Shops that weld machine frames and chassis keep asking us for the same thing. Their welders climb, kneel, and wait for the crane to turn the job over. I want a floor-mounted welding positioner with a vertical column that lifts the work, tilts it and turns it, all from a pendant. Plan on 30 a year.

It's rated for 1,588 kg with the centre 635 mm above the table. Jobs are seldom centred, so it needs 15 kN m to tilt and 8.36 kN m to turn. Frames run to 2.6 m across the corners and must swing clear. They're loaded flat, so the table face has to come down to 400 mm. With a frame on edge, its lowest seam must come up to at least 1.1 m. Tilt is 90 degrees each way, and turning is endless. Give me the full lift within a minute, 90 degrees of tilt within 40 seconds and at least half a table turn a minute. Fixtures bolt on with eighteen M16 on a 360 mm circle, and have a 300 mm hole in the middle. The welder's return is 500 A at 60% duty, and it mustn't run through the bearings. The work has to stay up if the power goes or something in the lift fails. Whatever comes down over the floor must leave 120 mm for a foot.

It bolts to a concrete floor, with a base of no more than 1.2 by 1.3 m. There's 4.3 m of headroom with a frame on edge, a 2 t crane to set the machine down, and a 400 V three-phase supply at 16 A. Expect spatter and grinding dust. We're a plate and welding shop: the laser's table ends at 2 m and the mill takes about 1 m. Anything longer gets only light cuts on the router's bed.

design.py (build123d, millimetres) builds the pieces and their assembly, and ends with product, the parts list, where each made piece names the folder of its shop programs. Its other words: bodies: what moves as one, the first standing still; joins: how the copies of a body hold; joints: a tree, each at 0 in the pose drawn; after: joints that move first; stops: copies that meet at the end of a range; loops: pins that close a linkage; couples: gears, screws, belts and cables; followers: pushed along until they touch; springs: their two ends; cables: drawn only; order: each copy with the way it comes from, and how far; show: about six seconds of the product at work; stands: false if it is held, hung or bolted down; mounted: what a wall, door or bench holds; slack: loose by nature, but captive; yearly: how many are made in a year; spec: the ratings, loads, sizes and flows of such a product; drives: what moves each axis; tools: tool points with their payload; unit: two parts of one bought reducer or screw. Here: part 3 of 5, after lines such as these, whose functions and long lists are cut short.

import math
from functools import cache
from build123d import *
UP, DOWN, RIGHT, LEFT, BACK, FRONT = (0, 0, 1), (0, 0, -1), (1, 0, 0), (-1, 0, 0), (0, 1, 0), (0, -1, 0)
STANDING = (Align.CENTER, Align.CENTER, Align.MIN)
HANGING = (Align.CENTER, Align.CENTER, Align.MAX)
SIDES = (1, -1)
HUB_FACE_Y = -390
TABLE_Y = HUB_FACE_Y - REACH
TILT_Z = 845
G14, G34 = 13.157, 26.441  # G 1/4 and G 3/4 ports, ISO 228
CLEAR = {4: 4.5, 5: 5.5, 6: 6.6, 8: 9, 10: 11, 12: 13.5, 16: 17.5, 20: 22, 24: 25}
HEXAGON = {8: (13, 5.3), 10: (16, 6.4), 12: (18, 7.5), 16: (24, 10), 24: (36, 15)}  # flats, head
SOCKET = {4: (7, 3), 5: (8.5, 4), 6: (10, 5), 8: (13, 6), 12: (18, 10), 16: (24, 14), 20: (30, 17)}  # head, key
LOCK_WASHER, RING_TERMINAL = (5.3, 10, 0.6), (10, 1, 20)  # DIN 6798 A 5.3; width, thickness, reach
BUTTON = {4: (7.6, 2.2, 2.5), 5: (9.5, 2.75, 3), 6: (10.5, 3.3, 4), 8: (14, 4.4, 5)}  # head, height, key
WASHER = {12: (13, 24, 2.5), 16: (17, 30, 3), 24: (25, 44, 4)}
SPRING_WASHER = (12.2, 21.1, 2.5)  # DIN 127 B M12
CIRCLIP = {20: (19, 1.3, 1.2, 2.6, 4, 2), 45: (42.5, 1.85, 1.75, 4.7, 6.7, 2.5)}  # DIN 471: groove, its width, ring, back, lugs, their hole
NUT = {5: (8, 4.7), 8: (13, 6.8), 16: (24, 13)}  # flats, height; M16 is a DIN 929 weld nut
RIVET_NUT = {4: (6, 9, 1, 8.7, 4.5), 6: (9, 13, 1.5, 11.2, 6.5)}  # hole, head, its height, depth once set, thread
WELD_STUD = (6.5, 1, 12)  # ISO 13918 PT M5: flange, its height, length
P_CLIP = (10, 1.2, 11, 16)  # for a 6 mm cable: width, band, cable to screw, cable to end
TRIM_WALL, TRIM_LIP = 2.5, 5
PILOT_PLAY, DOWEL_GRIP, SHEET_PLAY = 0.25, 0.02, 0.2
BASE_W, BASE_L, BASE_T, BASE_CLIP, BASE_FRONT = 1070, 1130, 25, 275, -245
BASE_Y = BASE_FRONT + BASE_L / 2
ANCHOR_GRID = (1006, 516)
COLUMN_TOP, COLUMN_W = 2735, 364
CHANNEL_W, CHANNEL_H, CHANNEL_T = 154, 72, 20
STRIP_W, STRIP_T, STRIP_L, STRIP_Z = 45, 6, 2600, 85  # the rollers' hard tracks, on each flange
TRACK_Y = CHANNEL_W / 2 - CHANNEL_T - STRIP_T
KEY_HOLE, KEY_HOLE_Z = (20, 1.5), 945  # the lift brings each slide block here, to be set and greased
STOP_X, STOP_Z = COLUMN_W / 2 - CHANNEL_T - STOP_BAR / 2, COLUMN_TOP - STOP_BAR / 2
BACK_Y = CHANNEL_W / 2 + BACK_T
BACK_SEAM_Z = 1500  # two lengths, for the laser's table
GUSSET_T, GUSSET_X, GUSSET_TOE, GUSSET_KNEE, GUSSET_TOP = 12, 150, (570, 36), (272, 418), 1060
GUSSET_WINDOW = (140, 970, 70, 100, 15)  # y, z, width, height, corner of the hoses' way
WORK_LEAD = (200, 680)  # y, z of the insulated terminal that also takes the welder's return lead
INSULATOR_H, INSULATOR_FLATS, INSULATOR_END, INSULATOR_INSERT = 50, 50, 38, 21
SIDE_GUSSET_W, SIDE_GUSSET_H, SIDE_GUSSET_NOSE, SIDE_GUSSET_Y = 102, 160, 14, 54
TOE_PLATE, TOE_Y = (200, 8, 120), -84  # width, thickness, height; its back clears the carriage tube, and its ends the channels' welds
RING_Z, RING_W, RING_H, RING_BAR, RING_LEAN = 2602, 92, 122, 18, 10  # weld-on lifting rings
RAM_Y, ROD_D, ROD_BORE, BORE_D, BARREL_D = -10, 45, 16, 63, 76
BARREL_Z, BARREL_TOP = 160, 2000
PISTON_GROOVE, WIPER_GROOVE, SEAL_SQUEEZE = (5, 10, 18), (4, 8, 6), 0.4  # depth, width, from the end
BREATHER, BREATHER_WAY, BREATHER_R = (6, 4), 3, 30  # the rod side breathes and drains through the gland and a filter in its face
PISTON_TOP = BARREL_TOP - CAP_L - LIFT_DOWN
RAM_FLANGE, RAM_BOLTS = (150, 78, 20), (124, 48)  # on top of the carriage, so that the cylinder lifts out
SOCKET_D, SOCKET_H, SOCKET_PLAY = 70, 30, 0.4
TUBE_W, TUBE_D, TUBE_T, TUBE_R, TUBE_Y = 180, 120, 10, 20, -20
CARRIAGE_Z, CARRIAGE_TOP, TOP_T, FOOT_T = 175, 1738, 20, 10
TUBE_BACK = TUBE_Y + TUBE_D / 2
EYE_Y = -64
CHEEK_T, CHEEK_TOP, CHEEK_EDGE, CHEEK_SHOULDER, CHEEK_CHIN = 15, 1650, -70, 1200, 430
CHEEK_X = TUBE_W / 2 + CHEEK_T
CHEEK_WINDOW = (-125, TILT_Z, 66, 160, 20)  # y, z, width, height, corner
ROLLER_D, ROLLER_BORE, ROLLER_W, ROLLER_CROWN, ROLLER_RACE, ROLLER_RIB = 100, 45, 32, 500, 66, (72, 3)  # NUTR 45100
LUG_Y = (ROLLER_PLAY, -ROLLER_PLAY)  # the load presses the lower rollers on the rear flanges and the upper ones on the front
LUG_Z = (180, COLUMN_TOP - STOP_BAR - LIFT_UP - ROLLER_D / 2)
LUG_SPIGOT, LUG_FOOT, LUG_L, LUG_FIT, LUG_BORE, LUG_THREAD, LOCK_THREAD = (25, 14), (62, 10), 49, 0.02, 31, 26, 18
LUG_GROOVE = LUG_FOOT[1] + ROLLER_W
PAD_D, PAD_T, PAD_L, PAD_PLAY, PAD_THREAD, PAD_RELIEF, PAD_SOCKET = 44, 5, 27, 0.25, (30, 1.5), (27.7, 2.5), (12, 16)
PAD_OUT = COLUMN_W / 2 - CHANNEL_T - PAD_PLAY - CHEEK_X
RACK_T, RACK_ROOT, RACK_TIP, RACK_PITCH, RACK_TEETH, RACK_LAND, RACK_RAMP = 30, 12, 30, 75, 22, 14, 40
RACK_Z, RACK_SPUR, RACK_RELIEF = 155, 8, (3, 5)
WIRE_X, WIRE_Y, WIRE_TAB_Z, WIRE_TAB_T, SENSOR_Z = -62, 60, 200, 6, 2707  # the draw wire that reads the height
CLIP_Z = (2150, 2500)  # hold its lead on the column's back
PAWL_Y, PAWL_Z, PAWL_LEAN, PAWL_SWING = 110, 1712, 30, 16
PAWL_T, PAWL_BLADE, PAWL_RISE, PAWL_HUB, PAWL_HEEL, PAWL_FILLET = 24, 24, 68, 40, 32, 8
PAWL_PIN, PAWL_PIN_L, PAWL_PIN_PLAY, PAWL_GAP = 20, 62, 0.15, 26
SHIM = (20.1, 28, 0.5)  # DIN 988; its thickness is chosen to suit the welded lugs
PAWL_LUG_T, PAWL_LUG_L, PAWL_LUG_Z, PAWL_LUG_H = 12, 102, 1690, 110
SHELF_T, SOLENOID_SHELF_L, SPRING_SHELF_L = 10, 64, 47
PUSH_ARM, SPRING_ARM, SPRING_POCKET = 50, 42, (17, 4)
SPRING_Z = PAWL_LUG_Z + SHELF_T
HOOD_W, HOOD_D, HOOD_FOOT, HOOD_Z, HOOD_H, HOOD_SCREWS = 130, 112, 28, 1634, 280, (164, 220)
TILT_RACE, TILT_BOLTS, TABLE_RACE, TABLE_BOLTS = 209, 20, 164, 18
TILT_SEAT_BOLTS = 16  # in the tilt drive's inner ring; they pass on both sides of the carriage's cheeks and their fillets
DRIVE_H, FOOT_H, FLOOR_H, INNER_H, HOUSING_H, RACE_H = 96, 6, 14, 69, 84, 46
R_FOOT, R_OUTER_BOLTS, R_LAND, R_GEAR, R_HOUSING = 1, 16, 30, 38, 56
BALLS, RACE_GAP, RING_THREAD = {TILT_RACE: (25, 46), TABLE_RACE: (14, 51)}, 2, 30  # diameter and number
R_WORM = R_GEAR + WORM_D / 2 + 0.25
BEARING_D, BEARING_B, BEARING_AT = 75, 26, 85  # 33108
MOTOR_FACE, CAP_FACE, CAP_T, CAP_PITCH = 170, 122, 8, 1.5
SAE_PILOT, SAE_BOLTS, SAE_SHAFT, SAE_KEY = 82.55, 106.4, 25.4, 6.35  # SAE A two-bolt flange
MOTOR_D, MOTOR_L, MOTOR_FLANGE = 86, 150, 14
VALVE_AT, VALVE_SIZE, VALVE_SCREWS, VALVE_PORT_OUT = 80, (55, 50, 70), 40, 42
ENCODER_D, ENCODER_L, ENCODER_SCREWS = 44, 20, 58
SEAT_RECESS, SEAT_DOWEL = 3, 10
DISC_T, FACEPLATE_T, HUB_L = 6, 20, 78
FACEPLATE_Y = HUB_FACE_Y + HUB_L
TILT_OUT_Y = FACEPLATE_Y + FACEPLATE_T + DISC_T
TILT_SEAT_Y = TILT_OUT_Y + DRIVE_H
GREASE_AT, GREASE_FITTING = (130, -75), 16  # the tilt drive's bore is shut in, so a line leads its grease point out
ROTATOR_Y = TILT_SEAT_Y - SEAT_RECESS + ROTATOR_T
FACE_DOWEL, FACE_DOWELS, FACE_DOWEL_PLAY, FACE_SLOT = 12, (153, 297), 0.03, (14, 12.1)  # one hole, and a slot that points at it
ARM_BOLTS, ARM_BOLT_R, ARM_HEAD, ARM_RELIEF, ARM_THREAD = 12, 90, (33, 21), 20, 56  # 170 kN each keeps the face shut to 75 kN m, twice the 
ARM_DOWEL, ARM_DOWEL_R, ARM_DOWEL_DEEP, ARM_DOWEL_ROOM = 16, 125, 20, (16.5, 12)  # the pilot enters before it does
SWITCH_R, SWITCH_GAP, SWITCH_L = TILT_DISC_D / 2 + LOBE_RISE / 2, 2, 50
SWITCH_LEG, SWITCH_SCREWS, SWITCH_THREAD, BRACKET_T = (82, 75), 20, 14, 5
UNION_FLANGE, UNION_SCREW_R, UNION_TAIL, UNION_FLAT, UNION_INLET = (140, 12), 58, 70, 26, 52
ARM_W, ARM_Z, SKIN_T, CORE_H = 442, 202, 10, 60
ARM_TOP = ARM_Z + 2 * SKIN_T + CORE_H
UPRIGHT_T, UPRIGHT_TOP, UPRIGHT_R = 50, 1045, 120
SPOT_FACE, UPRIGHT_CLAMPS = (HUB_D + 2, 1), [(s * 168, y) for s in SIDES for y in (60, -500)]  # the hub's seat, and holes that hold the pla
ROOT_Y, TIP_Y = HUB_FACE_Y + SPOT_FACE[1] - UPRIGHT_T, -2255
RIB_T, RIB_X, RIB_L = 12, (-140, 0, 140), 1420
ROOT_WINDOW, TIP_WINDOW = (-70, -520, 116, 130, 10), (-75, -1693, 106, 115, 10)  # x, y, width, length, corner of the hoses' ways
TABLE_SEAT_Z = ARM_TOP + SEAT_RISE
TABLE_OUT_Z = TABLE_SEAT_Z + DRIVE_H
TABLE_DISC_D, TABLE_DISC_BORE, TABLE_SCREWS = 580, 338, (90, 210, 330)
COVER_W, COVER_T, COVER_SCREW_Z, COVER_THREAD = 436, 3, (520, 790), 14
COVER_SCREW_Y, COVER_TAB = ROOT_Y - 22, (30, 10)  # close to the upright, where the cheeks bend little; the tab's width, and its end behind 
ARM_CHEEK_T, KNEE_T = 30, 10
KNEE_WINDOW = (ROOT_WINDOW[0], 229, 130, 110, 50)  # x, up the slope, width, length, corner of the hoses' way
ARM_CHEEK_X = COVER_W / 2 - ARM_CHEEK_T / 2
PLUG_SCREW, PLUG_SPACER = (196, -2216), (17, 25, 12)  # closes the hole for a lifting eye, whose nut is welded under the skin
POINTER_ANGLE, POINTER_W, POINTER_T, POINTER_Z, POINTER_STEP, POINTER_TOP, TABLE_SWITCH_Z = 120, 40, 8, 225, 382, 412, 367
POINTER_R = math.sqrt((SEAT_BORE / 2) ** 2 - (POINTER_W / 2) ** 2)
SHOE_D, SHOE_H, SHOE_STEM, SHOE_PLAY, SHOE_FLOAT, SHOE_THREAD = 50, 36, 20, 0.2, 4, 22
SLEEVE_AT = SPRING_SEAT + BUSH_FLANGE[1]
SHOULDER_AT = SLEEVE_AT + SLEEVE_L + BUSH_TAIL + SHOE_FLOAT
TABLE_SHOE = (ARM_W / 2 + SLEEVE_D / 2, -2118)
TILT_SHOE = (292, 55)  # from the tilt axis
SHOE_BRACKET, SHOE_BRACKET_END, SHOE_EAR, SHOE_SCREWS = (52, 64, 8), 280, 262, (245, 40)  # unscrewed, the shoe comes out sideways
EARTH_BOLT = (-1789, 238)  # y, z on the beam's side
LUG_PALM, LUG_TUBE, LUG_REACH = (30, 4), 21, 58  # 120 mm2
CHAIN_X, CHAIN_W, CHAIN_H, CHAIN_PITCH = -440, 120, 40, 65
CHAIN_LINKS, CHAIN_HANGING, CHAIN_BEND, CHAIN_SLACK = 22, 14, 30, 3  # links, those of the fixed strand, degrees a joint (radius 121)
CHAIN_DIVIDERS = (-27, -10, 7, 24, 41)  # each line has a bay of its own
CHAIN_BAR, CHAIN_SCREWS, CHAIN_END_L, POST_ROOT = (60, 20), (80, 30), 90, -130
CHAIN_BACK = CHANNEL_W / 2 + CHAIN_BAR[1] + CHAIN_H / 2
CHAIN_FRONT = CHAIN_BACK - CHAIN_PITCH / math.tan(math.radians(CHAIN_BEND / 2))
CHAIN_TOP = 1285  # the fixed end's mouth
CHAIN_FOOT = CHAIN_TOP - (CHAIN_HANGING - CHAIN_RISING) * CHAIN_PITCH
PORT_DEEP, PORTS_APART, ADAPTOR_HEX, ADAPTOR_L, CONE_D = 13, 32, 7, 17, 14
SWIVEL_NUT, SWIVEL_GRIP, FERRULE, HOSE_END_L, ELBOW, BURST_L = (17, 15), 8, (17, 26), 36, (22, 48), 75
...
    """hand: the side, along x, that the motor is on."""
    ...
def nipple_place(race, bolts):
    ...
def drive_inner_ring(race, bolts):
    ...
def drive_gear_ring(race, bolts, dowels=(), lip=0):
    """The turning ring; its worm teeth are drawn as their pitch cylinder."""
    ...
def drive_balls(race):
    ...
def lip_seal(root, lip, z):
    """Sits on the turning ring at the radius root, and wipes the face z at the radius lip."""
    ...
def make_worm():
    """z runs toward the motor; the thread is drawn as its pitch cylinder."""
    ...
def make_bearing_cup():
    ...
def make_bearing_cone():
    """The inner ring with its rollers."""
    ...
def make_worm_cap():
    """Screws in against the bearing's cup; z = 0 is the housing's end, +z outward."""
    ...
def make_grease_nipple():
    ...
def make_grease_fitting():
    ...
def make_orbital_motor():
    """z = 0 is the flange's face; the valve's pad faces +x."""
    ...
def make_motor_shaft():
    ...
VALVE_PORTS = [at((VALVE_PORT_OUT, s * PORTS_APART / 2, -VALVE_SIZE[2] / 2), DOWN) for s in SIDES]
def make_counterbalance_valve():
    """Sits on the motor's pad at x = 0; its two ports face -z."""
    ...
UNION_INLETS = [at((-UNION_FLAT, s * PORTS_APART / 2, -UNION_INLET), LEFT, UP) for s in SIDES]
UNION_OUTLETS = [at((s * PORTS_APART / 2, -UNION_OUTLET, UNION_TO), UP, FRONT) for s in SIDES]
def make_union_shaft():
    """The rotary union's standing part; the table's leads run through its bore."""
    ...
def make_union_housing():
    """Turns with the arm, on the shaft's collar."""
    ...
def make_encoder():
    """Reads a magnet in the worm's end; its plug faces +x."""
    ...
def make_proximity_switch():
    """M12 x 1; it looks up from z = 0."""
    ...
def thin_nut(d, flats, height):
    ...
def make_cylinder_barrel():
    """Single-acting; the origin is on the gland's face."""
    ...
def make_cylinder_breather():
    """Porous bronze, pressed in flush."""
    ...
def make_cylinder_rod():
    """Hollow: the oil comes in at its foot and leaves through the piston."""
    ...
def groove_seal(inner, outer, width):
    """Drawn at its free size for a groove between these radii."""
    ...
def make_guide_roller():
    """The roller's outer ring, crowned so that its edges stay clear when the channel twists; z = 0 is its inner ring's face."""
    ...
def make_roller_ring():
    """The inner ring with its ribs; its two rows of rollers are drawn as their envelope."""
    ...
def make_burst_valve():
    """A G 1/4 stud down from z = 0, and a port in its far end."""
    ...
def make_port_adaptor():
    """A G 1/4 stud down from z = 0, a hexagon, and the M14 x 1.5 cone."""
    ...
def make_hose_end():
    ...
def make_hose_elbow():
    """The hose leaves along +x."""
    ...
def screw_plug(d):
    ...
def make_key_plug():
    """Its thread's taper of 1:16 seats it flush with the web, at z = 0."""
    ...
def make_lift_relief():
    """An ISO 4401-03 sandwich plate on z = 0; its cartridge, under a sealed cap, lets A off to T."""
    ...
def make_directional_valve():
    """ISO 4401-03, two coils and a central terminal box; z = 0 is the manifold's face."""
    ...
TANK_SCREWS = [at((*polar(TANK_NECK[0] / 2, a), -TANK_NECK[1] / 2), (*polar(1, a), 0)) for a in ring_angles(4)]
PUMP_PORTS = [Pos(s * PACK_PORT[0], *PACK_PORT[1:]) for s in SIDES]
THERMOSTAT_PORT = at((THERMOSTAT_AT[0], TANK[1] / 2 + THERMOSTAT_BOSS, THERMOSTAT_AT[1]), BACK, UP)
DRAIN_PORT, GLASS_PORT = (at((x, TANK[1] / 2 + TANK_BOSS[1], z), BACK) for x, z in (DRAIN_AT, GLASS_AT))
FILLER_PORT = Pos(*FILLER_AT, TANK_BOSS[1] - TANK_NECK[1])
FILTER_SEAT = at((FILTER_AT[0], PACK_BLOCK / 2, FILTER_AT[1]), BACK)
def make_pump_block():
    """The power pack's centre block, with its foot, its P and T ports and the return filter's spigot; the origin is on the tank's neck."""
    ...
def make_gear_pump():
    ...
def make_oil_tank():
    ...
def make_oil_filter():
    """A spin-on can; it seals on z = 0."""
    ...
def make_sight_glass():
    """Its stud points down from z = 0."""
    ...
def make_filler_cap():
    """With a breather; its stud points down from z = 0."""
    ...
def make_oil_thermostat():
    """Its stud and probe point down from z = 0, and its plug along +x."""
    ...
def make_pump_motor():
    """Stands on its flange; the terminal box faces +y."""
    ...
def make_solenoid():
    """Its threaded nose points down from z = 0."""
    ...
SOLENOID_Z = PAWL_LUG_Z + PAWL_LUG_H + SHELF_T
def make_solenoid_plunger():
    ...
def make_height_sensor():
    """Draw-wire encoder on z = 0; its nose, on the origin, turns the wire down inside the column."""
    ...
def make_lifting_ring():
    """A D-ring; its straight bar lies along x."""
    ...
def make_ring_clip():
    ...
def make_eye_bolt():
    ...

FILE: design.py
# ---------------------------------------------------------------- bought: chain, control gear, pendant

def chain_plates(inner):
    """Side plates round a joint on the x axis: the inner pair comes from -y and has the pins, the outer pair leaves toward +y."""
    x = CHAIN_W / 2 - (6 if inner else 2)
    with BuildPart() as plates:
        with BuildSketch(*[Plane.YZ.offset(s * x) for s in SIDES]):
            Circle(CHAIN_H / 2)
            Rectangle(CHAIN_PITCH / 2 + 3, CHAIN_H, align=(Align.MAX if inner else Align.MIN, Align.CENTER))
        extrude(amount=1.9, both=True)
        with Locations(*[at((s * x, 0, 0), (s, 0, 0)) for s in SIDES]):
            if inner:
                Cylinder(6, 5.9, align=STANDING)
            else:
                Hole(6.1)
    return plates.part


def make_chain_link():
    with BuildPart() as link:
        add([chain_plates(False), Pos(0, CHAIN_PITCH) * chain_plates(True)])
        with Locations(*[(s * (CHAIN_W / 2 - 4), CHAIN_PITCH / 2) for s in SIDES]):
            Box(7.8, 6, CHAIN_H)
        with Locations(*[(0, CHAIN_PITCH / 2, s * (CHAIN_H / 2 - 2)) for s in SIDES]):
            Box(CHAIN_W - 15.8, 16, 4)  # cross bars
        with Locations(*[(x, CHAIN_PITCH / 2) for x in CHAIN_DIVIDERS]):
            Box(2, 12, CHAIN_H)
    return link.part


def chain_end_holes(side):
    return [at((x, side * (CHAIN_END_L - CHAIN_BAR[0] / 2) + y, side * CHAIN_H / 2), (0, 0, side)) for x, y in grid(CHAIN_SCREWS)]


def chain_end(side):
    """An end bracket on that side, along y, of its joint; its threaded back faces that side along z."""
    length = CHAIN_END_L - CHAIN_PITCH / 2 + 3
    with BuildPart() as end:
        with Locations((0, side * (CHAIN_END_L - length / 2))):
            Box(CHAIN_W - 0.2, length, CHAIN_H)
            with Locations((0, 0, -3 * side)):
                Box(CHAIN_W - 15.8, length, CHAIN_H - 14, mode=Mode.SUBTRACT)
        add(chain_plates(side < 0))
        with Locations(*chain_end_holes(side)):
            Hole(6 / 2, 10)
    return end.part


def edge_trim(window, t):
    """A rubber channel round a window in a plate t thick, which lies on z = 0."""
    width, height, corner = window[2:]
    with BuildPart() as trim:
        for inner, lip, mode in ((-TRIM_WALL, TRIM_WALL, Mode.ADD), (0, 0, Mode.SUBTRACT)):  # the strip, then its groove
            with BuildSketch(Plane.XY.offset(-lip)):
                RectangleRounded(width + 2 * TRIM_LIP, height + 2 * TRIM_LIP, corner + TRIM_LIP)
                RectangleRounded(width + 2 * inner, height + 2 * inner, corner + inner, mode=Mode.SUBTRACT)
            extrude(amount=t + 2 * lip, mode=mode)
    return trim.part


def make_p_clip():
    """Lies on z = 0; the cable runs along y, and the screw is on +x."""
    width, band, screw, end = P_CLIP
    with BuildPart() as clip:
        with BuildSketch(Plane.XZ):
            Rectangle(end, 2 * band, align=Align.MIN)
            with Locations((0, CORE_D / 2 + band)):
                Circle(CORE_D / 2 + band)
                Circle(CORE_D / 2, mode=Mode.SUBTRACT)
        extrude(amount=width / 2, both=True)
        with Locations((screw, 0)):
            Hole(CLEAR[4] / 2)
    return clip.part


def make_lid_gasket():
    """Sticks in the lid, on z = 0; drawn at its free thickness."""
    with BuildPart() as gasket:
        with BuildSketch():
            RectangleRounded(BOX_W + LID_PLAY, BOX_H + LID_PLAY, BOX_T)
            Rectangle(BOX_W + LID_PLAY - 2 * GASKET_W, BOX_H + LID_PLAY - 2 * GASKET_W, mode=Mode.SUBTRACT)
        extrude(amount=GASKET_T)
        chamfer(gasket.faces().sort_by(Axis.Z)[0].outer_wire().edges(), 1.5)
    return gasket.part


def make_lid_clamp():
    with BuildPart() as clamp:
        with BuildSketch():
            RectangleRounded(*LID_CLAMP[:2], 3)
        extrude(amount=LID_CLAMP[2])
        Hole(CLEAR[4] / 2)
    return clamp.part


def make_junction_box():
    with BuildPart() as box:
        with BuildSketch():
            RectangleRounded(*JUNCTION_SIZE[:2], 6)
        extrude(amount=JUNCTION_SIZE[2])
        with Locations(*[(0, s * JUNCTION_SCREWS / 2, JUNCTION_SIZE[2]) for s in SIDES]):
            CounterBoreHole(CLEAR[5] / 2, 5, JUNCTION_SIZE[2] - 8)
    return box.part


def make_din_rail():
    """z = 0 is the top of its lips."""
    path = [(-RAIL_W / 2, -0.5), (-13, -0.5), (-13, 0.5 - RAIL_H), (13, 0.5 - RAIL_H), (13, -0.5), (RAIL_W / 2, -0.5)]
    with BuildPart() as rail:
        extrude(Plane.YZ * bent_section(path, 1, 0.5), RAIL_L / 2, both=True)
        with GridLocations(RAIL_SCREWS, 0, 2, 1):
            Hole(CLEAR[5] / 2)
    return rail.part


def rail_module(name):
    """A unit of control gear with a row of terminals above and below, and the catches that grip the rail."""
    _, _, width, height, depth, terminals = MODULES[name]
    with BuildPart() as module:
        with Locations((0, 0, -4)):
            Box(width, height, 0.7 * depth + 4, align=STANDING)
            Box(width, height - 36, depth + 4, align=STANDING)
        Box(width, RAIL_W + 0.1, 1.05, align=HANGING, mode=Mode.SUBTRACT)
        Box(width, RAIL_W - 1.2, 4, align=HANGING, mode=Mode.SUBTRACT)
        with Locations((0, 0, 0.7 * depth)):
            with GridLocations(width / terminals, height - 18, terminals, 2):
                Box(4, 5, 6, mode=Mode.SUBTRACT)
    return module.part


def panel_fitting(thread, flats, height, bore):
    """A gland or inlet whose threaded neck goes down through the wall at z = 0."""
    with BuildPart() as fitting:
        Cylinder(flats / 2 - 1, height, align=STANDING)
        fillet(fitting.edges().group_by(Axis.Z)[-1], 3)
        extrude(hexagon(flats), 6)
        Cylinder(thread / 2, 10, align=HANGING)
        if bore:
            Hole(bore / 2)
    return fitting.part


def make_ring_terminal():
    """The cable leaves along +x."""
    width, t, reach = RING_TERMINAL
    with BuildPart() as terminal:
        with BuildSketch():
            Circle(width / 2)
            Rectangle(reach, CORE_D, align=(Align.MIN, Align.CENTER))
            Circle(LOCK_WASHER[0] / 2, mode=Mode.SUBTRACT)
        extrude(amount=t)
        with Locations((reach, 0, 0)):
            Box(reach / 2, CORE_D, CORE_D, align=(Align.MAX, Align.CENTER, Align.MIN))
    return terminal.part


def make_switch_handle():
    with BuildPart() as handle:
        with BuildSketch():
            RectangleRounded(64, 64, 4)
        extrude(amount=6)
        Cylinder(19, 12, align=STANDING)
        with BuildSketch():
            SlotOverall(44, 10)
        extrude(amount=32)
        Cylinder(22 / 2, 12, align=HANGING)
    return handle.part


def make_main_switch():
    with BuildPart() as switch:
        Box(58, 58, 50, align=STANDING)
        fillet(switch.edges().filter_by(Axis.Z), 4)
        Hole(22 / 2, 12)
    return switch.part


def vent(depth):
    """A louvred frame on z = 0, whose neck snaps through the wall; its filter mat is left out"""
    neck, (count, pitch, slot), (wide, barb, ramp), behind = VENT_HOLE - 2 * SHEET_PLAY, LOUVRES, VENT_BARB, -BOX_T - 0.05
    way = neck - 2 * VENT_WALL
    with BuildPart() as frame:
        with BuildSketch():
            RectangleRounded(VENT_FRAME[0], VENT_FRAME[0], 4)
            with GridLocations(0, pitch, 1, count):
                Rectangle(way - 4, slot, mode=Mode.SUBTRACT)
        extrude(amount=VENT_FRAME[1])
        with BuildSketch():
            Rectangle(neck, neck)
            Rectangle(way, way, mode=Mode.SUBTRACT)
        extrude(amount=-depth)
        for s in SIDES:
            extrude(half_section((s * neck / 2, behind), (s * (VENT_HOLE / 2 + barb), behind), (s * neck / 2, behind - ramp)), wide / 2, both=True)
    return frame.part


def make_filter_fan():
    """Its rotor is drawn as the hub"""
    with BuildPart() as fan:
        add(vent(FAN_DEEP))
        with Locations((0, 0, -FAN_DEEP)):
            Cylinder(FAN_HUB[0] / 2, FAN_HUB[1], align=STANDING)
            with PolarLocations(0, 2, angular_range=180):
                Box(VENT_HOLE - VENT_WALL, 4, 3, align=STANDING)
    return fan.part


def make_return_insulator():
    """Its M12 stud points down from z = 0, and its top has an M12 insert."""
    end, waist = INSULATOR_END / 2, INSULATOR_H / 3
    with BuildPart() as insulator:
        revolve(half_section((0, 0), (end, 0), (end + 4, waist), (end + 4, 2 * waist), (end, INSULATOR_H), (0, INSULATOR_H)), Axis.Z)
        extrude(hexagon(INSULATOR_FLATS, waist), waist)
        Cylinder(12 / 2, GUSSET_T, align=HANGING)
        with Locations((0, 0, INSULATOR_H)):
            Hole(12 / 2, INSULATOR_INSERT)
    return insulator.part


def make_cable_lug():
    """The palm lies on z = 0; the cable leaves along +x."""
    width, t = LUG_PALM
    with BuildPart() as lug:
        with BuildSketch():
            with Locations((6, 0)):
                SlotCenterToCenter(12, width)
            Circle(13 / 2, mode=Mode.SUBTRACT)
        extrude(amount=t)
        with Locations(at((20, 0, LUG_TUBE / 2), RIGHT)):
            Cylinder(LUG_TUBE / 2 - 0.2, LUG_REACH - 20, align=STANDING)
    return lug.part


KEY_HEIGHTS = [KEY_Z + k * KEY_PITCH for k in range(KEYS)]


def pendant_face(z):
    return at((0, -PENDANT_SIZE[1] / 2, z), FRONT)


def make_pendant():
    with BuildPart() as case:
        Box(*PENDANT_SIZE, align=STANDING)
        fillet(case.edges(), 9)
        with Locations(*[pendant_face(z) for z in (*KEY_HEIGHTS, START_Z, STOP_BUTTON_Z, LAMP_Z)]):
            Hole(6, 12)
    return case.part


def make_pendant_sleeve():
    with BuildPart() as sleeve:
        Cone(13, CORD_D / 2 + 2, PENDANT_SLEEVE, align=STANDING)
        Hole(CORD_D / 2)
    return sleeve.part


def push_button(d, height):
    with BuildPart() as button:
        Cylinder(d / 2, height, align=STANDING)
        fillet(button.edges().group_by(Axis.Z)[-1], 2.5)
        Cylinder(6, 12, align=HANGING)
    return button.part


# ---------------------------------------------------------------- bought: fasteners

def shank(d, length):
    with BuildPart() as rod:
        Cylinder(d / 2, length, align=HANGING)
        chamfer(rod.edges().group_by(Axis.Z)[0], min(0.6, d / 10))
    return rod.part


def bevelled_hexagon(flats, height):
    r, bevel = flats / 2, flats / 16
    with BuildPart() as head:
        revolve(half_section((0, 0), (r, 0), (1.16 * r, bevel), (1.16 * r, height - bevel), (r, height), (0, height)), Axis.Z)
        extrude(hexagon(flats), height, mode=Mode.INTERSECT)
    return head.part


@cache
def hex_bolt(d, length):
    with BuildPart() as bolt:
        add([shank(d, length), bevelled_hexagon(*HEXAGON[d])])
    return bolt.part


@cache
def cap_screw(d, length):
    head, key = SOCKET[d]
    with BuildPart() as screw:
        Cylinder(head / 2, d, align=STANDING)
        chamfer(screw.edges().group_by(Axis.Z)[-1], d / 12)
        add(shank(d, length))
        extrude(hexagon(key, d), -0.55 * d, mode=Mode.SUBTRACT)
    return screw.part


@cache
def button_screw(d, length):
    head, height, key = BUTTON[d]
    with BuildPart() as screw:
        Cylinder(head / 2, height, align=STANDING)
        fillet(screw.edges().group_by(Axis.Z)[-1], 0.85 * height)
        add(shank(d, length))
        extrude(hexagon(key, height), -0.6 * height, mode=Mode.SUBTRACT)
    return screw.part


@cache
def nut(d):
    with BuildPart() as ring:
        add(bevelled_hexagon(*NUT[d]))
        Hole(d / 2)
    return ring.part


def rivet_nut(d):
    """As set, in a sheet under z = 0; the collar that folds behind the sheet is left out"""
    hole, head, height, depth, tapped_length = RIVET_NUT[d]
    with BuildPart() as ring:
        Cylinder(head / 2, height, align=STANDING)
        Cylinder(hole / 2, depth, align=HANGING)
        Hole(d / 2)
        with Locations((0, 0, height)):
            Hole(CLEAR[d] / 2, height + depth - tapped_length)
    return ring.part


def make_weld_stud():
    flange, height, length = WELD_STUD
    with BuildPart() as stud:
        Cylinder(5 / 2, length, align=STANDING)
        chamfer(stud.edges().group_by(Axis.Z)[-1], 0.5)
        Cylinder(flange / 2, height, align=STANDING)
    return stud.part


@cache
def washer(bore, outside, t):
    with BuildPart() as ring:
        Cylinder(outside / 2, t, align=STANDING)
        Hole(bore / 2)
    return ring.part


@cache
def dowel(d, length):
    with BuildPart() as pin:
        Cylinder(d / 2, length, align=STANDING)
        chamfer(pin.edges().filter_by(GeomType.CIRCLE), d / 10)
    return pin.part

def circlip(d):
    groove, _, t, back, lug, hole = CIRCLIP[d]
    r, gap = groove / 2, 2 * hole
    with BuildPart() as ring:
        with BuildSketch():
            with Locations((0, 0.2 * back)):
                Circle(r + 0.8 * back)
            with Locations((0, -r - lug)):
                RectangleRounded(3 * gap, lug + 2, 1, align=(Align.CENTER, Align.MIN))
            Circle(r, mode=Mode.SUBTRACT)
            Rectangle(gap, d, align=(Align.CENTER, Align.MAX), mode=Mode.SUBTRACT)
            with Locations(*[(s * gap, -r - lug / 2) for s in SIDES]):
                Circle(hole / 2, mode=Mode.SUBTRACT)
        extrude(amount=t)
    return ring.part


# ---------------------------------------------------------------- places

ROTATOR = at((0, ROTATOR_Y, TILT_Z), FRONT, RIGHT)
TILT_SEAT = at((0, TILT_SEAT_Y, TILT_Z), FRONT, RIGHT)
TILT_DRIVE = TILT_SEAT * Rot(0, 0, 180)  # the worm lies under the ring
TABLE_DRIVE = at((0, TABLE_Y, TABLE_SEAT_Z))
TILT_WORM = at((0, TILT_SEAT_Y - RACE_H, TILT_Z - TILT_RACE - R_WORM), LEFT, DOWN)
TABLE_WORM = at((0, TABLE_Y + TABLE_RACE + R_WORM, TABLE_SEAT_Z + RACE_H), LEFT, BACK)
FLIP = Rot(180, 0, 0)
BEARINGS = (Pos(0, 0, BEARING_AT), FLIP * Pos(0, 0, BEARING_AT))
MOTORS = [worm * Pos(0, 0, MOTOR_FACE) for worm in (TILT_WORM, TABLE_WORM)]
MOTOR_VALVES = [MOTORS[0] * Pos(MOTOR_D / 2, 0, VALVE_AT) * FLIP, MOTORS[1] * Pos(MOTOR_D / 2, 0, VALVE_AT)]
WORM_CAPS = [TILT_WORM * FLIP * Pos(0, 0, CAP_FACE) * Rot(0, 0, 90), TABLE_WORM * FLIP * Pos(0, 0, CAP_FACE)]
FACEPLATE_FRONT = at((0, FACEPLATE_Y, TILT_Z), FRONT, RIGHT)
HUB_FACE = at((0, HUB_FACE_Y, TILT_Z), FRONT, RIGHT)
COVER_TABS = [at((s * (COVER_W / 2 + SHEET_PLAY), COVER_SCREW_Y, z), (s, 0, 0), FRONT) for z in COVER_SCREW_Z for s in SIDES]
SHOES = [at((TILT_SHOE[0], TILT_OUT_Y, TILT_Z + TILT_SHOE[1]), BACK, LEFT), at((*TABLE_SHOE, TABLE_OUT_Z), DOWN, BACK)]
INSULATOR = at((-GUSSET_X, *WORK_LEAD), LEFT, UP)
FIXED_LUGS = [INSULATOR * Pos(0, 0, INSULATOR_H), at((ARM_W / 2, *EARTH_BOLT), RIGHT, FRONT)]
LUGS = [shoe * Pos(0, 0, SHOULDER_AT) for shoe in SHOES] + FIXED_LUGS
LUG_WASHERS = [lug * Pos(0, 0, LUG_PALM[1] + WASHER[12][2] * (lug not in FIXED_LUGS)) for lug in LUGS]
INWARD = Vector(polar(-1, POINTER_ANGLE))
POINTER = at(Vector(0, TABLE_Y, TABLE_SWITCH_Z) - INWARD * POINTER_R, INWARD, Vector(UP).cross(INWARD))
SWITCHES = [ROTATOR * ear * Pos(SWITCH_OUT, 0, ROTATOR_Y - TILT_OUT_Y - SWITCH_GAP) for ear in SWITCH_EARS] + [POINTER * FLIP * Pos(0, 0, TABLE_RACE + RACE_GAP - SWITCH_GAP - POINTER_R)]
SWITCH_WALLS = [(ROTATOR * ear * Pos(SWITCH_OUT, 0, SWITCH_LEG[0] - BRACKET_T / 2), BRACKET_T) for ear in SWITCH_EARS] + [(POINTER, POINTER_T)]
SWITCH_SEATS = [ROTATOR * hole for hole in SWITCH_HOLES]
GUIDES = [at((s * CHEEK_X, y, z), (s, 0, 0), BACK) for y, z in zip(LUG_Y, LUG_Z) for s in SIDES]
ROLLERS = [guide * Pos(0, 0, LUG_FOOT[1]) for guide in GUIDES]
STRIPS = [Pos(s * (COLUMN_W / 2 - CHANNEL_T - STRIP_W / 2), side * TRACK_Y, STRIP_Z) * Rot(0, 0, 90 - 90 * side) for side in SIDES for s in SIDES]
STOP_SEATS = [at((x, y, STOP_Z), (0, y, 0)) for x, y in grid((2 * STOP_X, CHANNEL_W))]
RING_CLIPS = [at((s * COLUMN_W / 2, 0, RING_Z), (s, 0, 0), (0, s, 0)) for s in SIDES]
ANCHORS = [(x, BASE_Y + y) for x, y in grid(ANCHOR_GRID)]
JUNCTION = at((-CHEEK_X, *JUNCTION_AT), LEFT, FRONT)
PACK = at((0, PACK_Y, PACK_Z), UP, RIGHT)
VALVE_FACE = at((0, BACK_Y + MANIFOLD[2], MANIFOLD_Z), BACK, LEFT)
LIFT_STATION = VALVE_FACE * Pos(0, STATIONS[0])
BURST = at((0, RAM_Y + ROD_D / 2 - 2, BASE_T + SOCKET_H / 2), BACK, RIGHT)
THERMOSTAT = PACK * THERMOSTAT_PORT
PORTS = {(name, port): VALVE_FACE * at((MANIFOLD[0] / 2, y, -deep), RIGHT, FRONT)
         for name, y in zip(("lift", "tilt", "table"), STATIONS) for port, deep in (("A", A_DEEP), ("B", B_DEEP))}
PORTS |= {("feed", port): VALVE_FACE * at((s * MANIFOLD[0] / 2, FEED_AT, -GALLERY_DEEP), (s, 0, 0), FRONT) for port, s in (("T", 1), ("P", -1))}
PORTS |= {(name, letter): place * port for name, letters, place, ports in (
    ("pump", "PT", PACK, PUMP_PORTS), ("cylinder", "A", BURST, [Pos(0, 0, BURST_L)]), ("tilt motor", "AB", MOTOR_VALVES[0], VALVE_PORTS[::-1]), ("table motor", "AB", MOTOR_VALVES[1], VALVE_PORTS),
    ("union inlet", "AB", TILT_SEAT, UNION_INLETS), ("union outlet", "AB", TILT_SEAT, UNION_OUTLETS)) for letter, port in zip(letters, ports)}
PLUGS = [PORTS.pop(("lift", "B"))] + [VALVE_FACE * at((x, y, -GALLERY_DEEP), (0, y, 0)) for x, y in grid((2 * GALLERY_X, MANIFOLD[1]))]
ELBOWS = [key for key in PORTS if key[0] in ("lift", "feed", "union outlet")]
FITTINGS = {"Port adaptor": list(PORTS), "Hose end": [key for key in PORTS if key not in ELBOWS], "Hose elbow": ELBOWS}
CONES = {key: port * Pos(0, 0, ADAPTOR_L) for key, port in PORTS.items()}
BOX = at((0, BOX_Y, BOX_Z), BACK, LEFT)
BOX_HOLES = [(x, BOX_Z + z) for x, z in grid(BOX_BOLTS)]
GLANDS = {name: at((x, y, BOX_Z + s * BOX_H / 2), (0, 0, s)) for s, side in ((-1, GLANDS_UNDER), (1, GLANDS_OVER)) for name, (x, y) in side.items()}
INSIDE = FLIP * Pos(0, 0, BOX_T)  # from a wall's outer face to its inner one
SWITCH_WALL, INLET_WALL, FAN_WALL = (at((-BOX_W / 2, *p), LEFT, FRONT) for p in (MAIN_SWITCH, INLET, FAN_AT))
LID_Y = BOX_Y + BOX_D + LID_RISE
LID_NUTS = [at((x, BOX_Y + LID_SCREW_DEEP, BOX_Z + z), (x, 0, 0), UP) for x, z in grid((BOX_W, LID_SCREWS))]
GUARD_SEATS = [at((x, y, GUARD_Z + z), (x, 0, 0)) for x, y, z in GUARD_NUTS]
EARTH = at((EARTH_SCREW[0], PANEL_Y + PANEL_T, EARTH_SCREW[1]), BACK, LEFT)
EARTH_STUDS = [at((x, y, z), way, UP) for (x, z), y, way in ((BOX_STUD, BOX_Y + BOX_T, BACK), (LID_STUD, LID_Y - BOX_T, FRONT), (COLUMN_STUD, BACK_Y, BACK))]
EARTH_SEATS = [EARTH, *[stud * Pos(0, 0, WELD_STUD[1]) for stud in EARTH_STUDS]]
EARTH_TERMINALS = [seat * Pos(0, 0, LOCK_WASHER[2]) for seat in EARTH_SEATS]
EARTH_TOPS = [place * Pos(0, 0, RING_TERMINAL[1]) for place in EARTH_TERMINALS]
PANEL_NUTS = [at((x, PANEL_Y, z), FRONT) for x, z in [*[(x, BOX_Z + z) for x, z in RAIL_HOLES], EARTH_SCREW]]
CLIPS = [at((WIRE_X, BACK_Y, z), BACK, RIGHT) for z in CLIP_Z]
GREASE_NIPPLE, GREASE_OUTLET = (at((GREASE_AT[0], y, TILT_Z + GREASE_AT[1]), way) for y, way in ((ROTATOR_Y, BACK), (TILT_SEAT_Y, FRONT)))
CHEEKS_X = (TUBE_W / 2, -CHEEK_X)
PENDANT = Pos(PENDANT_AT) * Rot(0, 0, PENDANT_TURN)


def side_plane(x, y, z):
    return at((x, y, z), RIGHT, BACK)


def front_plane(x, y, z):
    return at((x, y, z), FRONT, RIGHT)


def on_rail(name):
    return at((MODULES[name][0], RAIL_Y, RAIL_Z[MODULES[name][1]]), BACK, LEFT)


def chain_bend(joint, rolled=0):
    """The angle at a joint of the chain when its loop has rolled up by so many links."""
    return CHAIN_BEND * (0 <= joint + rolled - CHAIN_HANGING < 180 / CHAIN_BEND)


def chain_places():
    """The fixed end, each link and the moving end."""
    places = [Pos(CHAIN_X, CHAIN_BACK, CHAIN_TOP - CHAIN_END_L) * Rot(-90, 0, 0)]
    for joint in range(CHAIN_LINKS + 1):
        places.append(places[-1] * Pos(0, CHAIN_PITCH * (joint > 0)) * Rot(-chain_bend(joint), 0, 0))
    return places


CHAIN = chain_places()


def copies(places, piece):
    return [place * piece for place in places]


if __name__ == "__main__":
    assembly = Compound(children=[
        Pos(0, BASE_Y, 0) * make_base_plate(),  # Base plate-1
        *copies([Pos(*p, BASE_T) for p in ANCHORS], washer(*WASHER[24])),  # Anchor washer
        *copies([Pos(*p, BASE_T + WASHER[24][2]) for p in ANCHORS], hex_bolt(24, BASE_T + WASHER[24][2])),  # Anchor bolt
        *copies([at((s * COLUMN_W / 2, 0, BASE_T), UP, (0, s, 0)) for s in SIDES], make_column_channel()),  # Column channel
        *copies(STRIPS, make_wear_strip()),  # Wear strip
        *copies([at((s * COLUMN_W / 2, 0, KEY_HOLE_Z), (s, 0, 0)) for s in SIDES], make_key_plug()),  # Key plug
        front_plane(0, BACK_Y, BASE_T) * make_lower_back_plate(),  # Lower back plate-1
        front_plane(0, BACK_Y, BACK_SEAM_Z) * make_upper_back_plate(),  # Upper back plate-1
        side_plane(GUSSET_X - GUSSET_T, CHANNEL_W / 2, BASE_T) * make_right_gusset(),  # Right gusset-1
        side_plane(-GUSSET_X, CHANNEL_W / 2, BASE_T) * make_left_gusset(),  # Left gusset-1
        side_plane(-GUSSET_X, *GUSSET_WINDOW[:2]) * edge_trim(GUSSET_WINDOW, GUSSET_T),  # Gusset trim-1
        *copies([at((s * COLUMN_W / 2, SIDE_GUSSET_Y + s * GUSSET_T / 2, BASE_T), (0, -s, 0), (s, 0, 0)) for s in SIDES], make_side_gusset()),  # Side gusset
        Pos(0, TOE_Y, BASE_T) * make_toe_plate(),  # Toe plate-1
        Pos(0, RAM_Y, BASE_T) * make_rod_socket(),  # Rod socket-1
        *copies([Pos(s * STOP_X, 0, STOP_Z) for s in SIDES], make_stop_block()),  # Stop block
        *copies(STOP_SEATS, washer(*WASHER[12])),  # Stop washer
        *copies([seat * Pos(0, 0, WASHER[12][2]) for seat in STOP_SEATS], hex_bolt(12, 40)),  # Stop bolt
        *copies(RING_CLIPS, make_ring_clip()),  # Ring clip
        *copies([clip * Pos(0, 0, RING_BAR / 2 + 1) * Rot(RING_LEAN, 0, 0) for clip in RING_CLIPS], make_lifting_ring()),  # Lifting ring
        *copies([front_plane(0, BOX_Y, BOX_Z + s * BOX_BOLTS[1] / 2) for s in SIDES], make_box_strap()),  # Box strap
        front_plane(CHAIN_X, CHAIN_BACK - CHAIN_H / 2, CHAIN_TOP - CHAIN_BAR[0] / 2) * make_chain_post(),  # Chain post-1

        Pos(0, RAM_Y, BASE_T) * make_cylinder_rod(),  # Cylinder rod-1
        Pos(0, RAM_Y, PISTON_TOP - PISTON_GROOVE[2]) * groove_seal(BORE_D / 2 - PISTON_GROOVE[0], BORE_D / 2, PISTON_GROOVE[1]),  # Piston seal-1
        Pos(0, RAM_Y, BARREL_Z) * make_cylinder_barrel(),  # Cylinder barrel-1
        Pos(0, RAM_Y, BARREL_Z + WIPER_GROOVE[2]) * groove_seal(ROD_D / 2, ROD_D / 2 + WIPER_GROOVE[0], WIPER_GROOVE[1]),  # Rod wiper-1
        Pos(0, RAM_Y + BREATHER_R, BARREL_Z) * make_cylinder_breather(),  # Cylinder breather-1
        BURST * make_burst_valve(),  # Burst valve-1
        *copies([Pos(x, RAM_Y + y, CARRIAGE_TOP + RAM_FLANGE[2]) for x, y in grid(RAM_BOLTS)], hex_bolt(12, 35)),  # Cylinder bolt

        Pos(0, TUBE_Y, CARRIAGE_Z + FOOT_T) * make_carriage_tube(),  # Carriage tube-1
        Pos(0, RAM_Y, CARRIAGE_Z) * make_carriage_foot(),  # Carriage foot-1
        Pos(0, RAM_Y, CARRIAGE_TOP - TOP_T) * make_carriage_top(),  # Carriage top-1
        Pos(0, EYE_Y, CARRIAGE_TOP) * make_eye_bolt(),  # Eye bolt-1
        *copies([side_plane(x, 0, CARRIAGE_Z) for x in CHEEKS_X], make_carriage_cheek()),  # Carriage cheek
        *copies([side_plane(x, *CHEEK_WINDOW[:2]) for x in CHEEKS_X], edge_trim(CHEEK_WINDOW, CHEEK_T)),  # Cheek trim
        *copies(GUIDES, make_guide_lug()),  # Guide lug
        *copies(ROLLERS, make_roller_ring()),  # Roller ring
        *copies(ROLLERS, make_guide_roller()),  # Guide roller
        *copies([guide * Pos(0, 0, LUG_GROOVE + 0.05) for guide in GUIDES], circlip(ROLLER_BORE)),  # Roller circlip
        *copies([guide * Pos(0, 0, PAD_OUT) for guide in GUIDES], make_slide_block()),  # Slide block
        *copies([guide * Pos(0, 0, PAD_OUT - PAD_SOCKET[1]) for guide in GUIDES], cap_screw(6, 35)),  # Block screw
        side_plane(-RACK_T / 2, TUBE_BACK, RACK_Z) * make_rack(),  # Rack-1
        Pos(WIRE_X, WIRE_Y, WIRE_TAB_Z) * make_wire_tab(),  # Wire tab-1
        ROTATOR * make_rotator_plate(),  # Rotator plate-1
        TILT_SEAT * make_union_shaft(),  # Union shaft-1
        TILT_SEAT * make_union_housing(),  # Union housing-1
        *copies([TILT_SEAT * Pos(*p, UNION_FLANGE[1]) for p in UNION_HOLES], cap_screw(8, 30)),  # Union screw
        GREASE_NIPPLE * make_grease_nipple(),  # Remote nipple-1
        GREASE_OUTLET * make_grease_fitting(),  # Grease fitting-1
        front_plane(CHAIN_X, CHAIN_FRONT - CHAIN_H / 2, CHAIN_FOOT - CHAIN_BAR[0] / 2) * make_chain_arm(),  # Chain arm-1
        JUNCTION * make_junction_box(),  # Junction box-1
        *copies([JUNCTION * Pos(0, s * JUNCTION_SCREWS / 2, 8) for s in SIDES], cap_screw(5, 20)),  # Junction screw
        *copies([ROTATOR * ear * front_plane(0, 0, 0) for ear in SWITCH_EARS], make_switch_bracket()),  # Switch bracket
        *copies([seat * Pos(0, 0, BRACKET_T) for seat in SWITCH_SEATS], cap_screw(6, 16)),  # Bracket screw
        *copies(SWITCHES, make_proximity_switch()),  # Proximity switch
        *copies([wall * Pos(0, 0, z) for wall, t in SWITCH_WALLS for z in (-4, t)], thin_nut(12, 17, 4)),  # Switch nut
        CHAIN[0] * chain_end(-1),  # Chain fixed end-1
        *copies(CHAIN[1:-1], make_chain_link()),  # Chain link
        CHAIN[-1] * chain_end(1),  # Chain moving end-1
        *copies([end * hole * Pos(0, 0, CHAIN_BAR[1]) for end, side in ((CHAIN[0], -1), (CHAIN[-1], 1)) for hole in chain_end_holes(side)], cap_screw(6, 30)),  # Chain screw

        *copies([side_plane(x, PAWL_Y, PAWL_Z) for x in (PAWL_GAP / 2, -PAWL_GAP / 2 - PAWL_LUG_T)], make_pawl_lug()),  # Pawl lug
        Pos(0, PAWL_Y + PUSH_ARM, SOLENOID_Z - SHELF_T) * make_solenoid_shelf(),  # Solenoid shelf-1
        Pos(0, PAWL_Y + SPRING_ARM, PAWL_LUG_Z) * make_spring_shelf(),  # Spring shelf-1
        side_plane(-PAWL_T / 2, PAWL_Y, PAWL_Z) * make_pawl(),  # Pawl-1
        side_plane(0, PAWL_Y, PAWL_Z) * make_pawl_pin(),  # Pawl pin-1
        *copies([at((s * (GROOVE_AT - SHIM[2]), PAWL_Y, PAWL_Z), (s, 0, 0)) for s in SIDES], washer(*SHIM)),  # Pawl shim
        *copies([at((s * (GROOVE_AT + 0.05), PAWL_Y, PAWL_Z), (s, 0, 0), (0, s, 0)) for s in SIDES], circlip(PAWL_PIN)),  # Pawl circlip
        Pos(0, PAWL_Y + SPRING_ARM, SPRING_Z) * make_pawl_spring(),  # Pawl spring-1
        Pos(0, PAWL_Y + SPRING_ARM, SPRING_Z) * cap_screw(6, 8),  # Spring peg-1
        Pos(0, PAWL_Y + PUSH_ARM, SOLENOID_Z) * make_solenoid(),  # Solenoid-1
        Pos(0, PAWL_Y + PUSH_ARM, SOLENOID_Z) * make_solenoid_plunger(),  # Solenoid plunger-1
        Pos(0, BACK_Y, HOOD_Z) * make_pawl_hood(),  # Pawl hood-1
        *copies([at((x, BACK_Y + BOX_T, BACK_SEAM_Z + z), BACK) for x, z in HOOD_HOLES], button_screw(6, 12)),  # Hood screw
        at((WIRE_X, BACK_Y, SENSOR_Z), BACK, LEFT) * make_height_sensor(),  # Height sensor-1
        *copies([at((x, BACK_Y + 4, BACK_SEAM_Z + z), BACK) for x, z in SENSOR_HOLES], cap_screw(6, 12)),  # Sensor screw
        *copies(CLIPS, make_p_clip()),  # Cable clip
        *copies([clip * Pos(P_CLIP[2], 0, 2 * P_CLIP[1]) for clip in CLIPS], button_screw(4, 8)),  # Clip screw

        TILT_DRIVE * drive_housing(TILT_RACE, TILT_SEAT_BOLTS, 1),  # Tilt housing-1
        TILT_DRIVE * drive_inner_ring(TILT_RACE, TILT_SEAT_BOLTS),  # Tilt inner ring-1
        TILT_DRIVE * drive_balls(TILT_RACE),  # Tilt balls-1
        TILT_SEAT * drive_gear_ring(TILT_RACE, TILT_BOLTS, dowels=FACE_DOWEL_HOLES),  # Tilt gear ring-1
        TILT_DRIVE * lip_seal(TILT_RACE + RACE_GAP, TILT_RACE - 5, INNER_H),  # Tilt race seal-1
        TILT_DRIVE * lip_seal(TILT_RACE + R_LAND, TILT_RACE + R_LAND + 10, HOUSING_H),  # Tilt housing seal-1
        TILT_DRIVE * nipple_place(TILT_RACE, TILT_SEAT_BOLTS) * make_grease_nipple(),  # Tilt grease nipple-1
        TILT_WORM * make_worm(),  # Tilt worm-1
        *copies([TILT_WORM * p for p in BEARINGS], make_bearing_cup()),  # Tilt bearing cup
        *copies([TILT_WORM * p for p in BEARINGS], make_bearing_cone()),  # Tilt bearing cone
        WORM_CAPS[0] * make_worm_cap(),  # Tilt worm cap-1
        TABLE_DRIVE * drive_housing(TABLE_RACE, TABLE_BOLTS, -1),  # Table housing-1
        TABLE_DRIVE * drive_inner_ring(TABLE_RACE, TABLE_BOLTS),  # Table inner ring-1
        TABLE_DRIVE * drive_balls(TABLE_RACE),  # Table balls-1
        TABLE_DRIVE * drive_gear_ring(TABLE_RACE, TABLE_BOLTS, lip=TABLE_DISC_BORE / 2 - 0.5),  # Table gear ring-1
        TABLE_DRIVE * lip_seal(TABLE_RACE + RACE_GAP, TABLE_RACE - 5, INNER_H),  # Table race seal-1
        TABLE_DRIVE * lip_seal(TABLE_RACE + R_LAND, TABLE_RACE + R_LAND + 10, HOUSING_H),  # Table housing seal-1
        TABLE_DRIVE * nipple_place(TABLE_RACE, TABLE_BOLTS) * make_grease_nipple(),  # Table grease nipple-1
        TABLE_WORM * make_worm(),  # Table worm-1
        *copies([TABLE_WORM * p for p in BEARINGS], make_bearing_cup()),  # Table bearing cup
        *copies([TABLE_WORM * p for p in BEARINGS], make_bearing_cone()),  # Table bearing cone
        WORM_CAPS[1] * make_worm_cap(),  # Table worm cap-1
        *copies([TILT_SEAT * Pos(*TILT_DOWEL, -SEAT_DOWEL_DEEP), TABLE_DRIVE * Pos(*TABLE_DOWEL, -SEAT_DOWEL_DEEP)], dowel(SEAT_DOWEL, 24)),  # Seat dowel
        *copies([TILT_SEAT * Pos(*p, INNER_H) for p in TILT_INNER], cap_screw(16, 90)),  # Tilt seat screw
        *copies([TABLE_DRIVE * Pos(*p, INNER_H) for p in TABLE_INNER], cap_screw(16, 90)),  # Table seat screw
        *copies(MOTORS, make_orbital_motor()),  # Orbital motor
        *copies(MOTORS, make_motor_shaft()),  # Motor shaft
        *copies([motor * Pos(s * SAE_BOLTS / 2, 0, MOTOR_FLANGE) for motor in MOTORS for s in SIDES], cap_screw(12, 30)),  # Motor screw
        *copies(MOTOR_VALVES, make_counterbalance_valve()),  # Counterbalance valve
        *copies([valve * at((VALVE_SIZE[0] - 9, 0, s * VALVE_SCREWS / 2), RIGHT) for valve in MOTOR_VALVES for s in SIDES], cap_screw(8, 60)),  # Counterbalance screw
        *copies([cap * Pos(0, 0, CAP_T) for cap in WORM_CAPS], make_encoder()),  # Encoder
        *copies([cap * Pos(0, s * ENCODER_SCREWS / 2, CAP_T + 4) for cap in WORM_CAPS for s in SIDES], cap_screw(4, 10)),  # Encoder screw

        TILT_SEAT * Pos(0, 0, DRIVE_H) * make_tilt_disc(),  # Tilt disc-1
        FACEPLATE_FRONT * Pos(0, 0, -FACEPLATE_T) * make_faceplate(),  # Faceplate-1
        FACEPLATE_FRONT * make_hub(),  # Hub-1
        *copies([FACEPLATE_FRONT * Pos(p) for p in TILT_OUTER], hex_bolt(16, 50)),  # Faceplate bolt
        *copies([FACEPLATE_FRONT * Pos(p) for p in DISC_HOLES], button_screw(5, 25)),  # Disc screw
        *copies([TILT_SEAT * Pos(*p, DRIVE_H - 15) for p in FACE_DOWEL_HOLES], dowel(FACE_DOWEL, 40)),  # Faceplate dowel
        HUB_FACE * Pos(*ARM_DOWEL_HOLE, -ARM_DOWEL_DEEP) * dowel(ARM_DOWEL, 28),  # Arm dowel-1
        HUB_FACE * Pos(0, 0, -SPOT_FACE[1]) * make_upright(),  # Upright-1
        *copies([HUB_FACE * Pos(*p, UPRIGHT_T - SPOT_FACE[1] - ARM_HEAD[1]) for p in ARM_HOLES], cap_screw(20, 80)),  # Arm bolt
        Pos(0, TABLE_Y, ARM_Z) * make_bottom_skin(),  # Bottom skin-1
        Pos(0, TABLE_Y, ARM_TOP - SKIN_T) * make_top_skin(),  # Top skin-1
        Pos(*ROOT_WINDOW[:2], ARM_TOP - SKIN_T) * edge_trim(ROOT_WINDOW, SKIN_T),  # Root trim-1
        Pos(*TIP_WINDOW[:2], ARM_TOP - SKIN_T) * edge_trim(TIP_WINDOW, SKIN_T),  # Tip trim-1

        at((*PLUG_SCREW, ARM_TOP - SKIN_T), DOWN, BACK) * nut(16),  # Plug nut-1
        Pos(0, TABLE_Y, ARM_Z + SKIN_T) * make_beam_rim(),  # Beam rim-1
        *copies([side_plane(x - RIB_T / 2, ROOT_Y, ARM_Z + SKIN_T) for x in RIB_X], make_beam_rib()),  # Beam rib
        Pos(0, TABLE_Y, ARM_Z) * make_table_seat(),  # Table seat-1
        *copies([side_plane(s * ARM_CHEEK_X - ARM_CHEEK_T / 2, ROOT_Y, ARM_TOP) for s in SIDES], make_arm_cheek()),  # Arm cheek
        KNEE * make_knee_brace(),  # Knee brace-1
        KNEE * Pos(KNEE_WINDOW[:2]) * edge_trim(KNEE_WINDOW, KNEE_T),  # Knee trim-1
        side_plane(0, ROOT_Y, ARM_TOP) * make_arm_cover(),  # Arm cover-1
        *copies(COVER_TABS, make_cover_tab()),  # Cover tab
        *copies([tab * Pos(0, 0, COVER_T) for tab in COVER_TABS], button_screw(6, 16)),  # Cover screw
        Pos(*PLUG_SCREW, ARM_TOP) * washer(*WASHER[16]),  # Plug washer-1
        Pos(*PLUG_SCREW, ARM_TOP + WASHER[16][2]) * washer(*PLUG_SPACER),  # Plug spacer-1
        Pos(*PLUG_SCREW, ARM_TOP + WASHER[16][2] + PLUG_SPACER[2]) * cap_screw(16, 40),  # Plug screw-1
        POINTER * make_table_pointer(),  # Table pointer-1
        Pos(0, TABLE_Y, TABLE_OUT_Z) * make_table_disc(),  # Table disc-1
        *copies([Pos(0, TABLE_Y, TABLE_OUT_Z + DISC_T) * Pos(polar(TABLE_RACE + R_OUTER_BOLTS, a)) for a in TABLE_SCREWS], cap_screw(16, 30)),  # Table screw

        *copies(SHOES, make_ground_shoe()),  # Ground shoe
        *copies([shoe * Pos(0, 0, SHOE_H) for shoe in SHOES], make_shoe_spring()),  # Shoe spring
        *copies([shoe * Pos(0, 0, SLEEVE_AT) for shoe in SHOES], make_shoe_sleeve()),  # Shoe sleeve
        *copies([shoe * Pos(0, 0, SLEEVE_AT) for shoe in SHOES], make_shoe_bush()),  # Shoe bush
        ROTATOR * Pos(0, 0, -SHOE_BRACKET[2]) * make_shoe_bracket(),  # Shoe bracket-1
        *copies([ROTATOR * at((*p, -SHOE_BRACKET[2]), DOWN) for p in SHOE_HOLES], cap_screw(8, 25)),  # Shoe screw
        Pos(*TABLE_SHOE, ARM_TOP - SKIN_T) * make_shoe_gusset(),  # Shoe gusset-1
        *copies([shoe * Pos(0, 0, SHOULDER_AT + LUG_PALM[1]) for shoe in SHOES], washer(*WASHER[12])),  # Shoe washer
        *copies(LUG_WASHERS, washer(*SPRING_WASHER)),  # Lug washer
        *copies([place * Pos(0, 0, SPRING_WASHER[2]) for place in LUG_WASHERS[:2]], hex_bolt(12, 25)),  # Shoe bolt
        *copies(LUGS, make_cable_lug()),  # Cable lug
        LUG_WASHERS[3] * Pos(0, 0, SPRING_WASHER[2]) * hex_bolt(12, 20),  # Earth bolt-1
        INSULATOR * make_return_insulator(),  # Return insulator-1
        LUG_WASHERS[2] * Pos(0, 0, SPRING_WASHER[2]) * hex_bolt(12, 25),  # Terminal bolt-1

        PACK * make_pump_block(),  # Pump block-1
        PACK * Pos(0, 0, -TANK_NECK[1]) * make_gear_pump(),  # Gear pump-1
        *copies([PACK * at((*p, -TANK_NECK[1] - PUMP_H), DOWN) for p in PUMP_SCREWS], cap_screw(8, 100)),  # Pump screw
        PACK * make_oil_tank(),  # Oil tank-1
        THERMOSTAT * make_oil_thermostat(),  # Oil thermostat-1
        PACK * FILTER_SEAT * make_oil_filter(),  # Oil filter-1
        PACK * DRAIN_PORT * screw_plug(G34),  # Drain plug-1
        PACK * GLASS_PORT * make_sight_glass(),  # Sight glass-1
        PACK * FILLER_PORT * make_filler_cap(),  # Filler cap-1
        *copies([PACK * p * Pos(0, 0, TANK_WALL) for p in TANK_SCREWS], cap_screw(6, 12)),  # Tank screw
        PACK * Pos(0, 0, PACK_H) * make_pump_motor(),  # Pump motor-1
        *copies([PACK * Pos(*p, PACK_H + PUMP_FLANGE[2]) for p in grid(PUMP_FLANGE_SCREWS)], cap_screw(8, 25)),  # Flange screw
        *copies([at((x, BACK_Y + PACK_FOOT[1], BASE_T + z), BACK) for x, z in PACK_HOLES], hex_bolt(10, 25)),  # Pack bolt
        VALVE_FACE * make_manifold(),  # Manifold-1
        *copies([VALVE_FACE * Pos(p) for p in grid(MANIFOLD_SCREWS)], cap_screw(8, 90)),  # Manifold screw
        LIFT_STATION * make_lift_relief(),  # Lift relief-1
        LIFT_STATION * Pos(0, 0, SANDWICH_H) * make_directional_valve(),  # Lift valve-1
        *copies([LIFT_STATION * Pos(*p, SANDWICH_H + CETOP_H) for p in CETOP_SCREWS], cap_screw(5, 90)),  # Lift valve screw
        *copies([VALVE_FACE * Pos(0, y) for y in STATIONS[1:]], make_directional_valve()),  # Rotator valve
        *copies([VALVE_FACE * Pos(x, y + station, CETOP_H) for station in STATIONS[1:] for x, y in CETOP_SCREWS], cap_screw(5, 50)),  # Valve screw
        *copies(PORTS.values(), make_port_adaptor()),  # Port adaptor
        *copies([CONES[key] for key in FITTINGS["Hose end"]], make_hose_end()),  # Hose end
        *copies([CONES[key] for key in ELBOWS], make_hose_elbow()),  # Hose elbow
        *copies(PLUGS, screw_plug(G14)),  # Port plug
        Pos(0, 0, GUARD_Z) * make_pump_guard(),  # Pump guard-1
        *copies(GUARD_SEATS, rivet_nut(6)),  # Guard nut
        *copies([seat * Pos(0, 0, GUSSET_X - GUARD_X) for seat in GUARD_SEATS], button_screw(6, 25)),  # Guard screw

        BOX * make_box_body(),  # Box body-1
        front_plane(0, LID_Y, BOX_Z) * make_box_lid(),  # Box lid-1
        front_plane(0, LID_Y - BOX_T, BOX_Z) * make_lid_gasket(),  # Lid gasket-1
        *copies(LID_NUTS, rivet_nut(4)),  # Lid nut
        *copies([place * Pos(0, 0, LID_PLAY + BOX_T) for place in LID_NUTS], make_lid_clamp()),  # Lid clamp
        *copies([place * Pos(0, 0, LID_PLAY + BOX_T + LID_CLAMP[2]) for place in LID_NUTS], button_screw(4, 16)),  # Lid screw
        at((0, PANEL_Y, BOX_Z), BACK, LEFT) * make_box_panel(),  # Box panel-1
        *copies([at((x, BACK_Y, z), FRONT) for x, z in BOX_HOLES], hex_bolt(8, 35)),  # Box bolt
        *copies([at((x, y, z), BACK) for y in (BOX_Y + BOX_T, PANEL_Y + PANEL_T) for x, z in BOX_HOLES], nut(8)),  # Box nut
        *copies([at((0, RAIL_Y, z), BACK, LEFT) for z in RAIL_Z], make_din_rail()),  # DIN rail
        *copies([at((x, RAIL_Y - RAIL_H + 1, BOX_Z + z), BACK) for x, z in RAIL_HOLES], button_screw(5, 10)),  # Rail screw
        *copies(PANEL_NUTS, nut(5)),  # Panel nut
        *copies(EARTH_STUDS, make_weld_stud()),  # Earth stud
        *copies(EARTH_SEATS, washer(*LOCK_WASHER)),  # Earth lock washer
        *copies(EARTH_TERMINALS, make_ring_terminal()),  # Earth terminal
        EARTH_TOPS[0] * button_screw(5, 10),  # Earth screw-1
        *copies(EARTH_TOPS[1:], nut(5)),  # Earth nut
        on_rail("Breaker") * rail_module("Breaker"),  # Breaker-1
        on_rail("Contactor") * rail_module("Contactor"),  # Contactor-1
        on_rail("Power supply") * rail_module("Power supply"),  # Power supply-1
        on_rail("Safety relay") * rail_module("Safety relay"),  # Safety relay-1
        on_rail("Controller") * rail_module("Controller"),  # Controller-1
        on_rail("Output module") * rail_module("Output module"),  # Output module-1
        on_rail("Inverter") * rail_module("Inverter"),  # Inverter-1
        on_rail("Terminal row") * rail_module("Terminal row"),  # Terminal row-1
        *copies(GLANDS.values(), panel_fitting(20, 25, GLAND_H, CORD_D)),  # Cable gland
        *copies([gland * INSIDE for gland in GLANDS.values()], thin_nut(20, 26, 6)),  # Gland nut
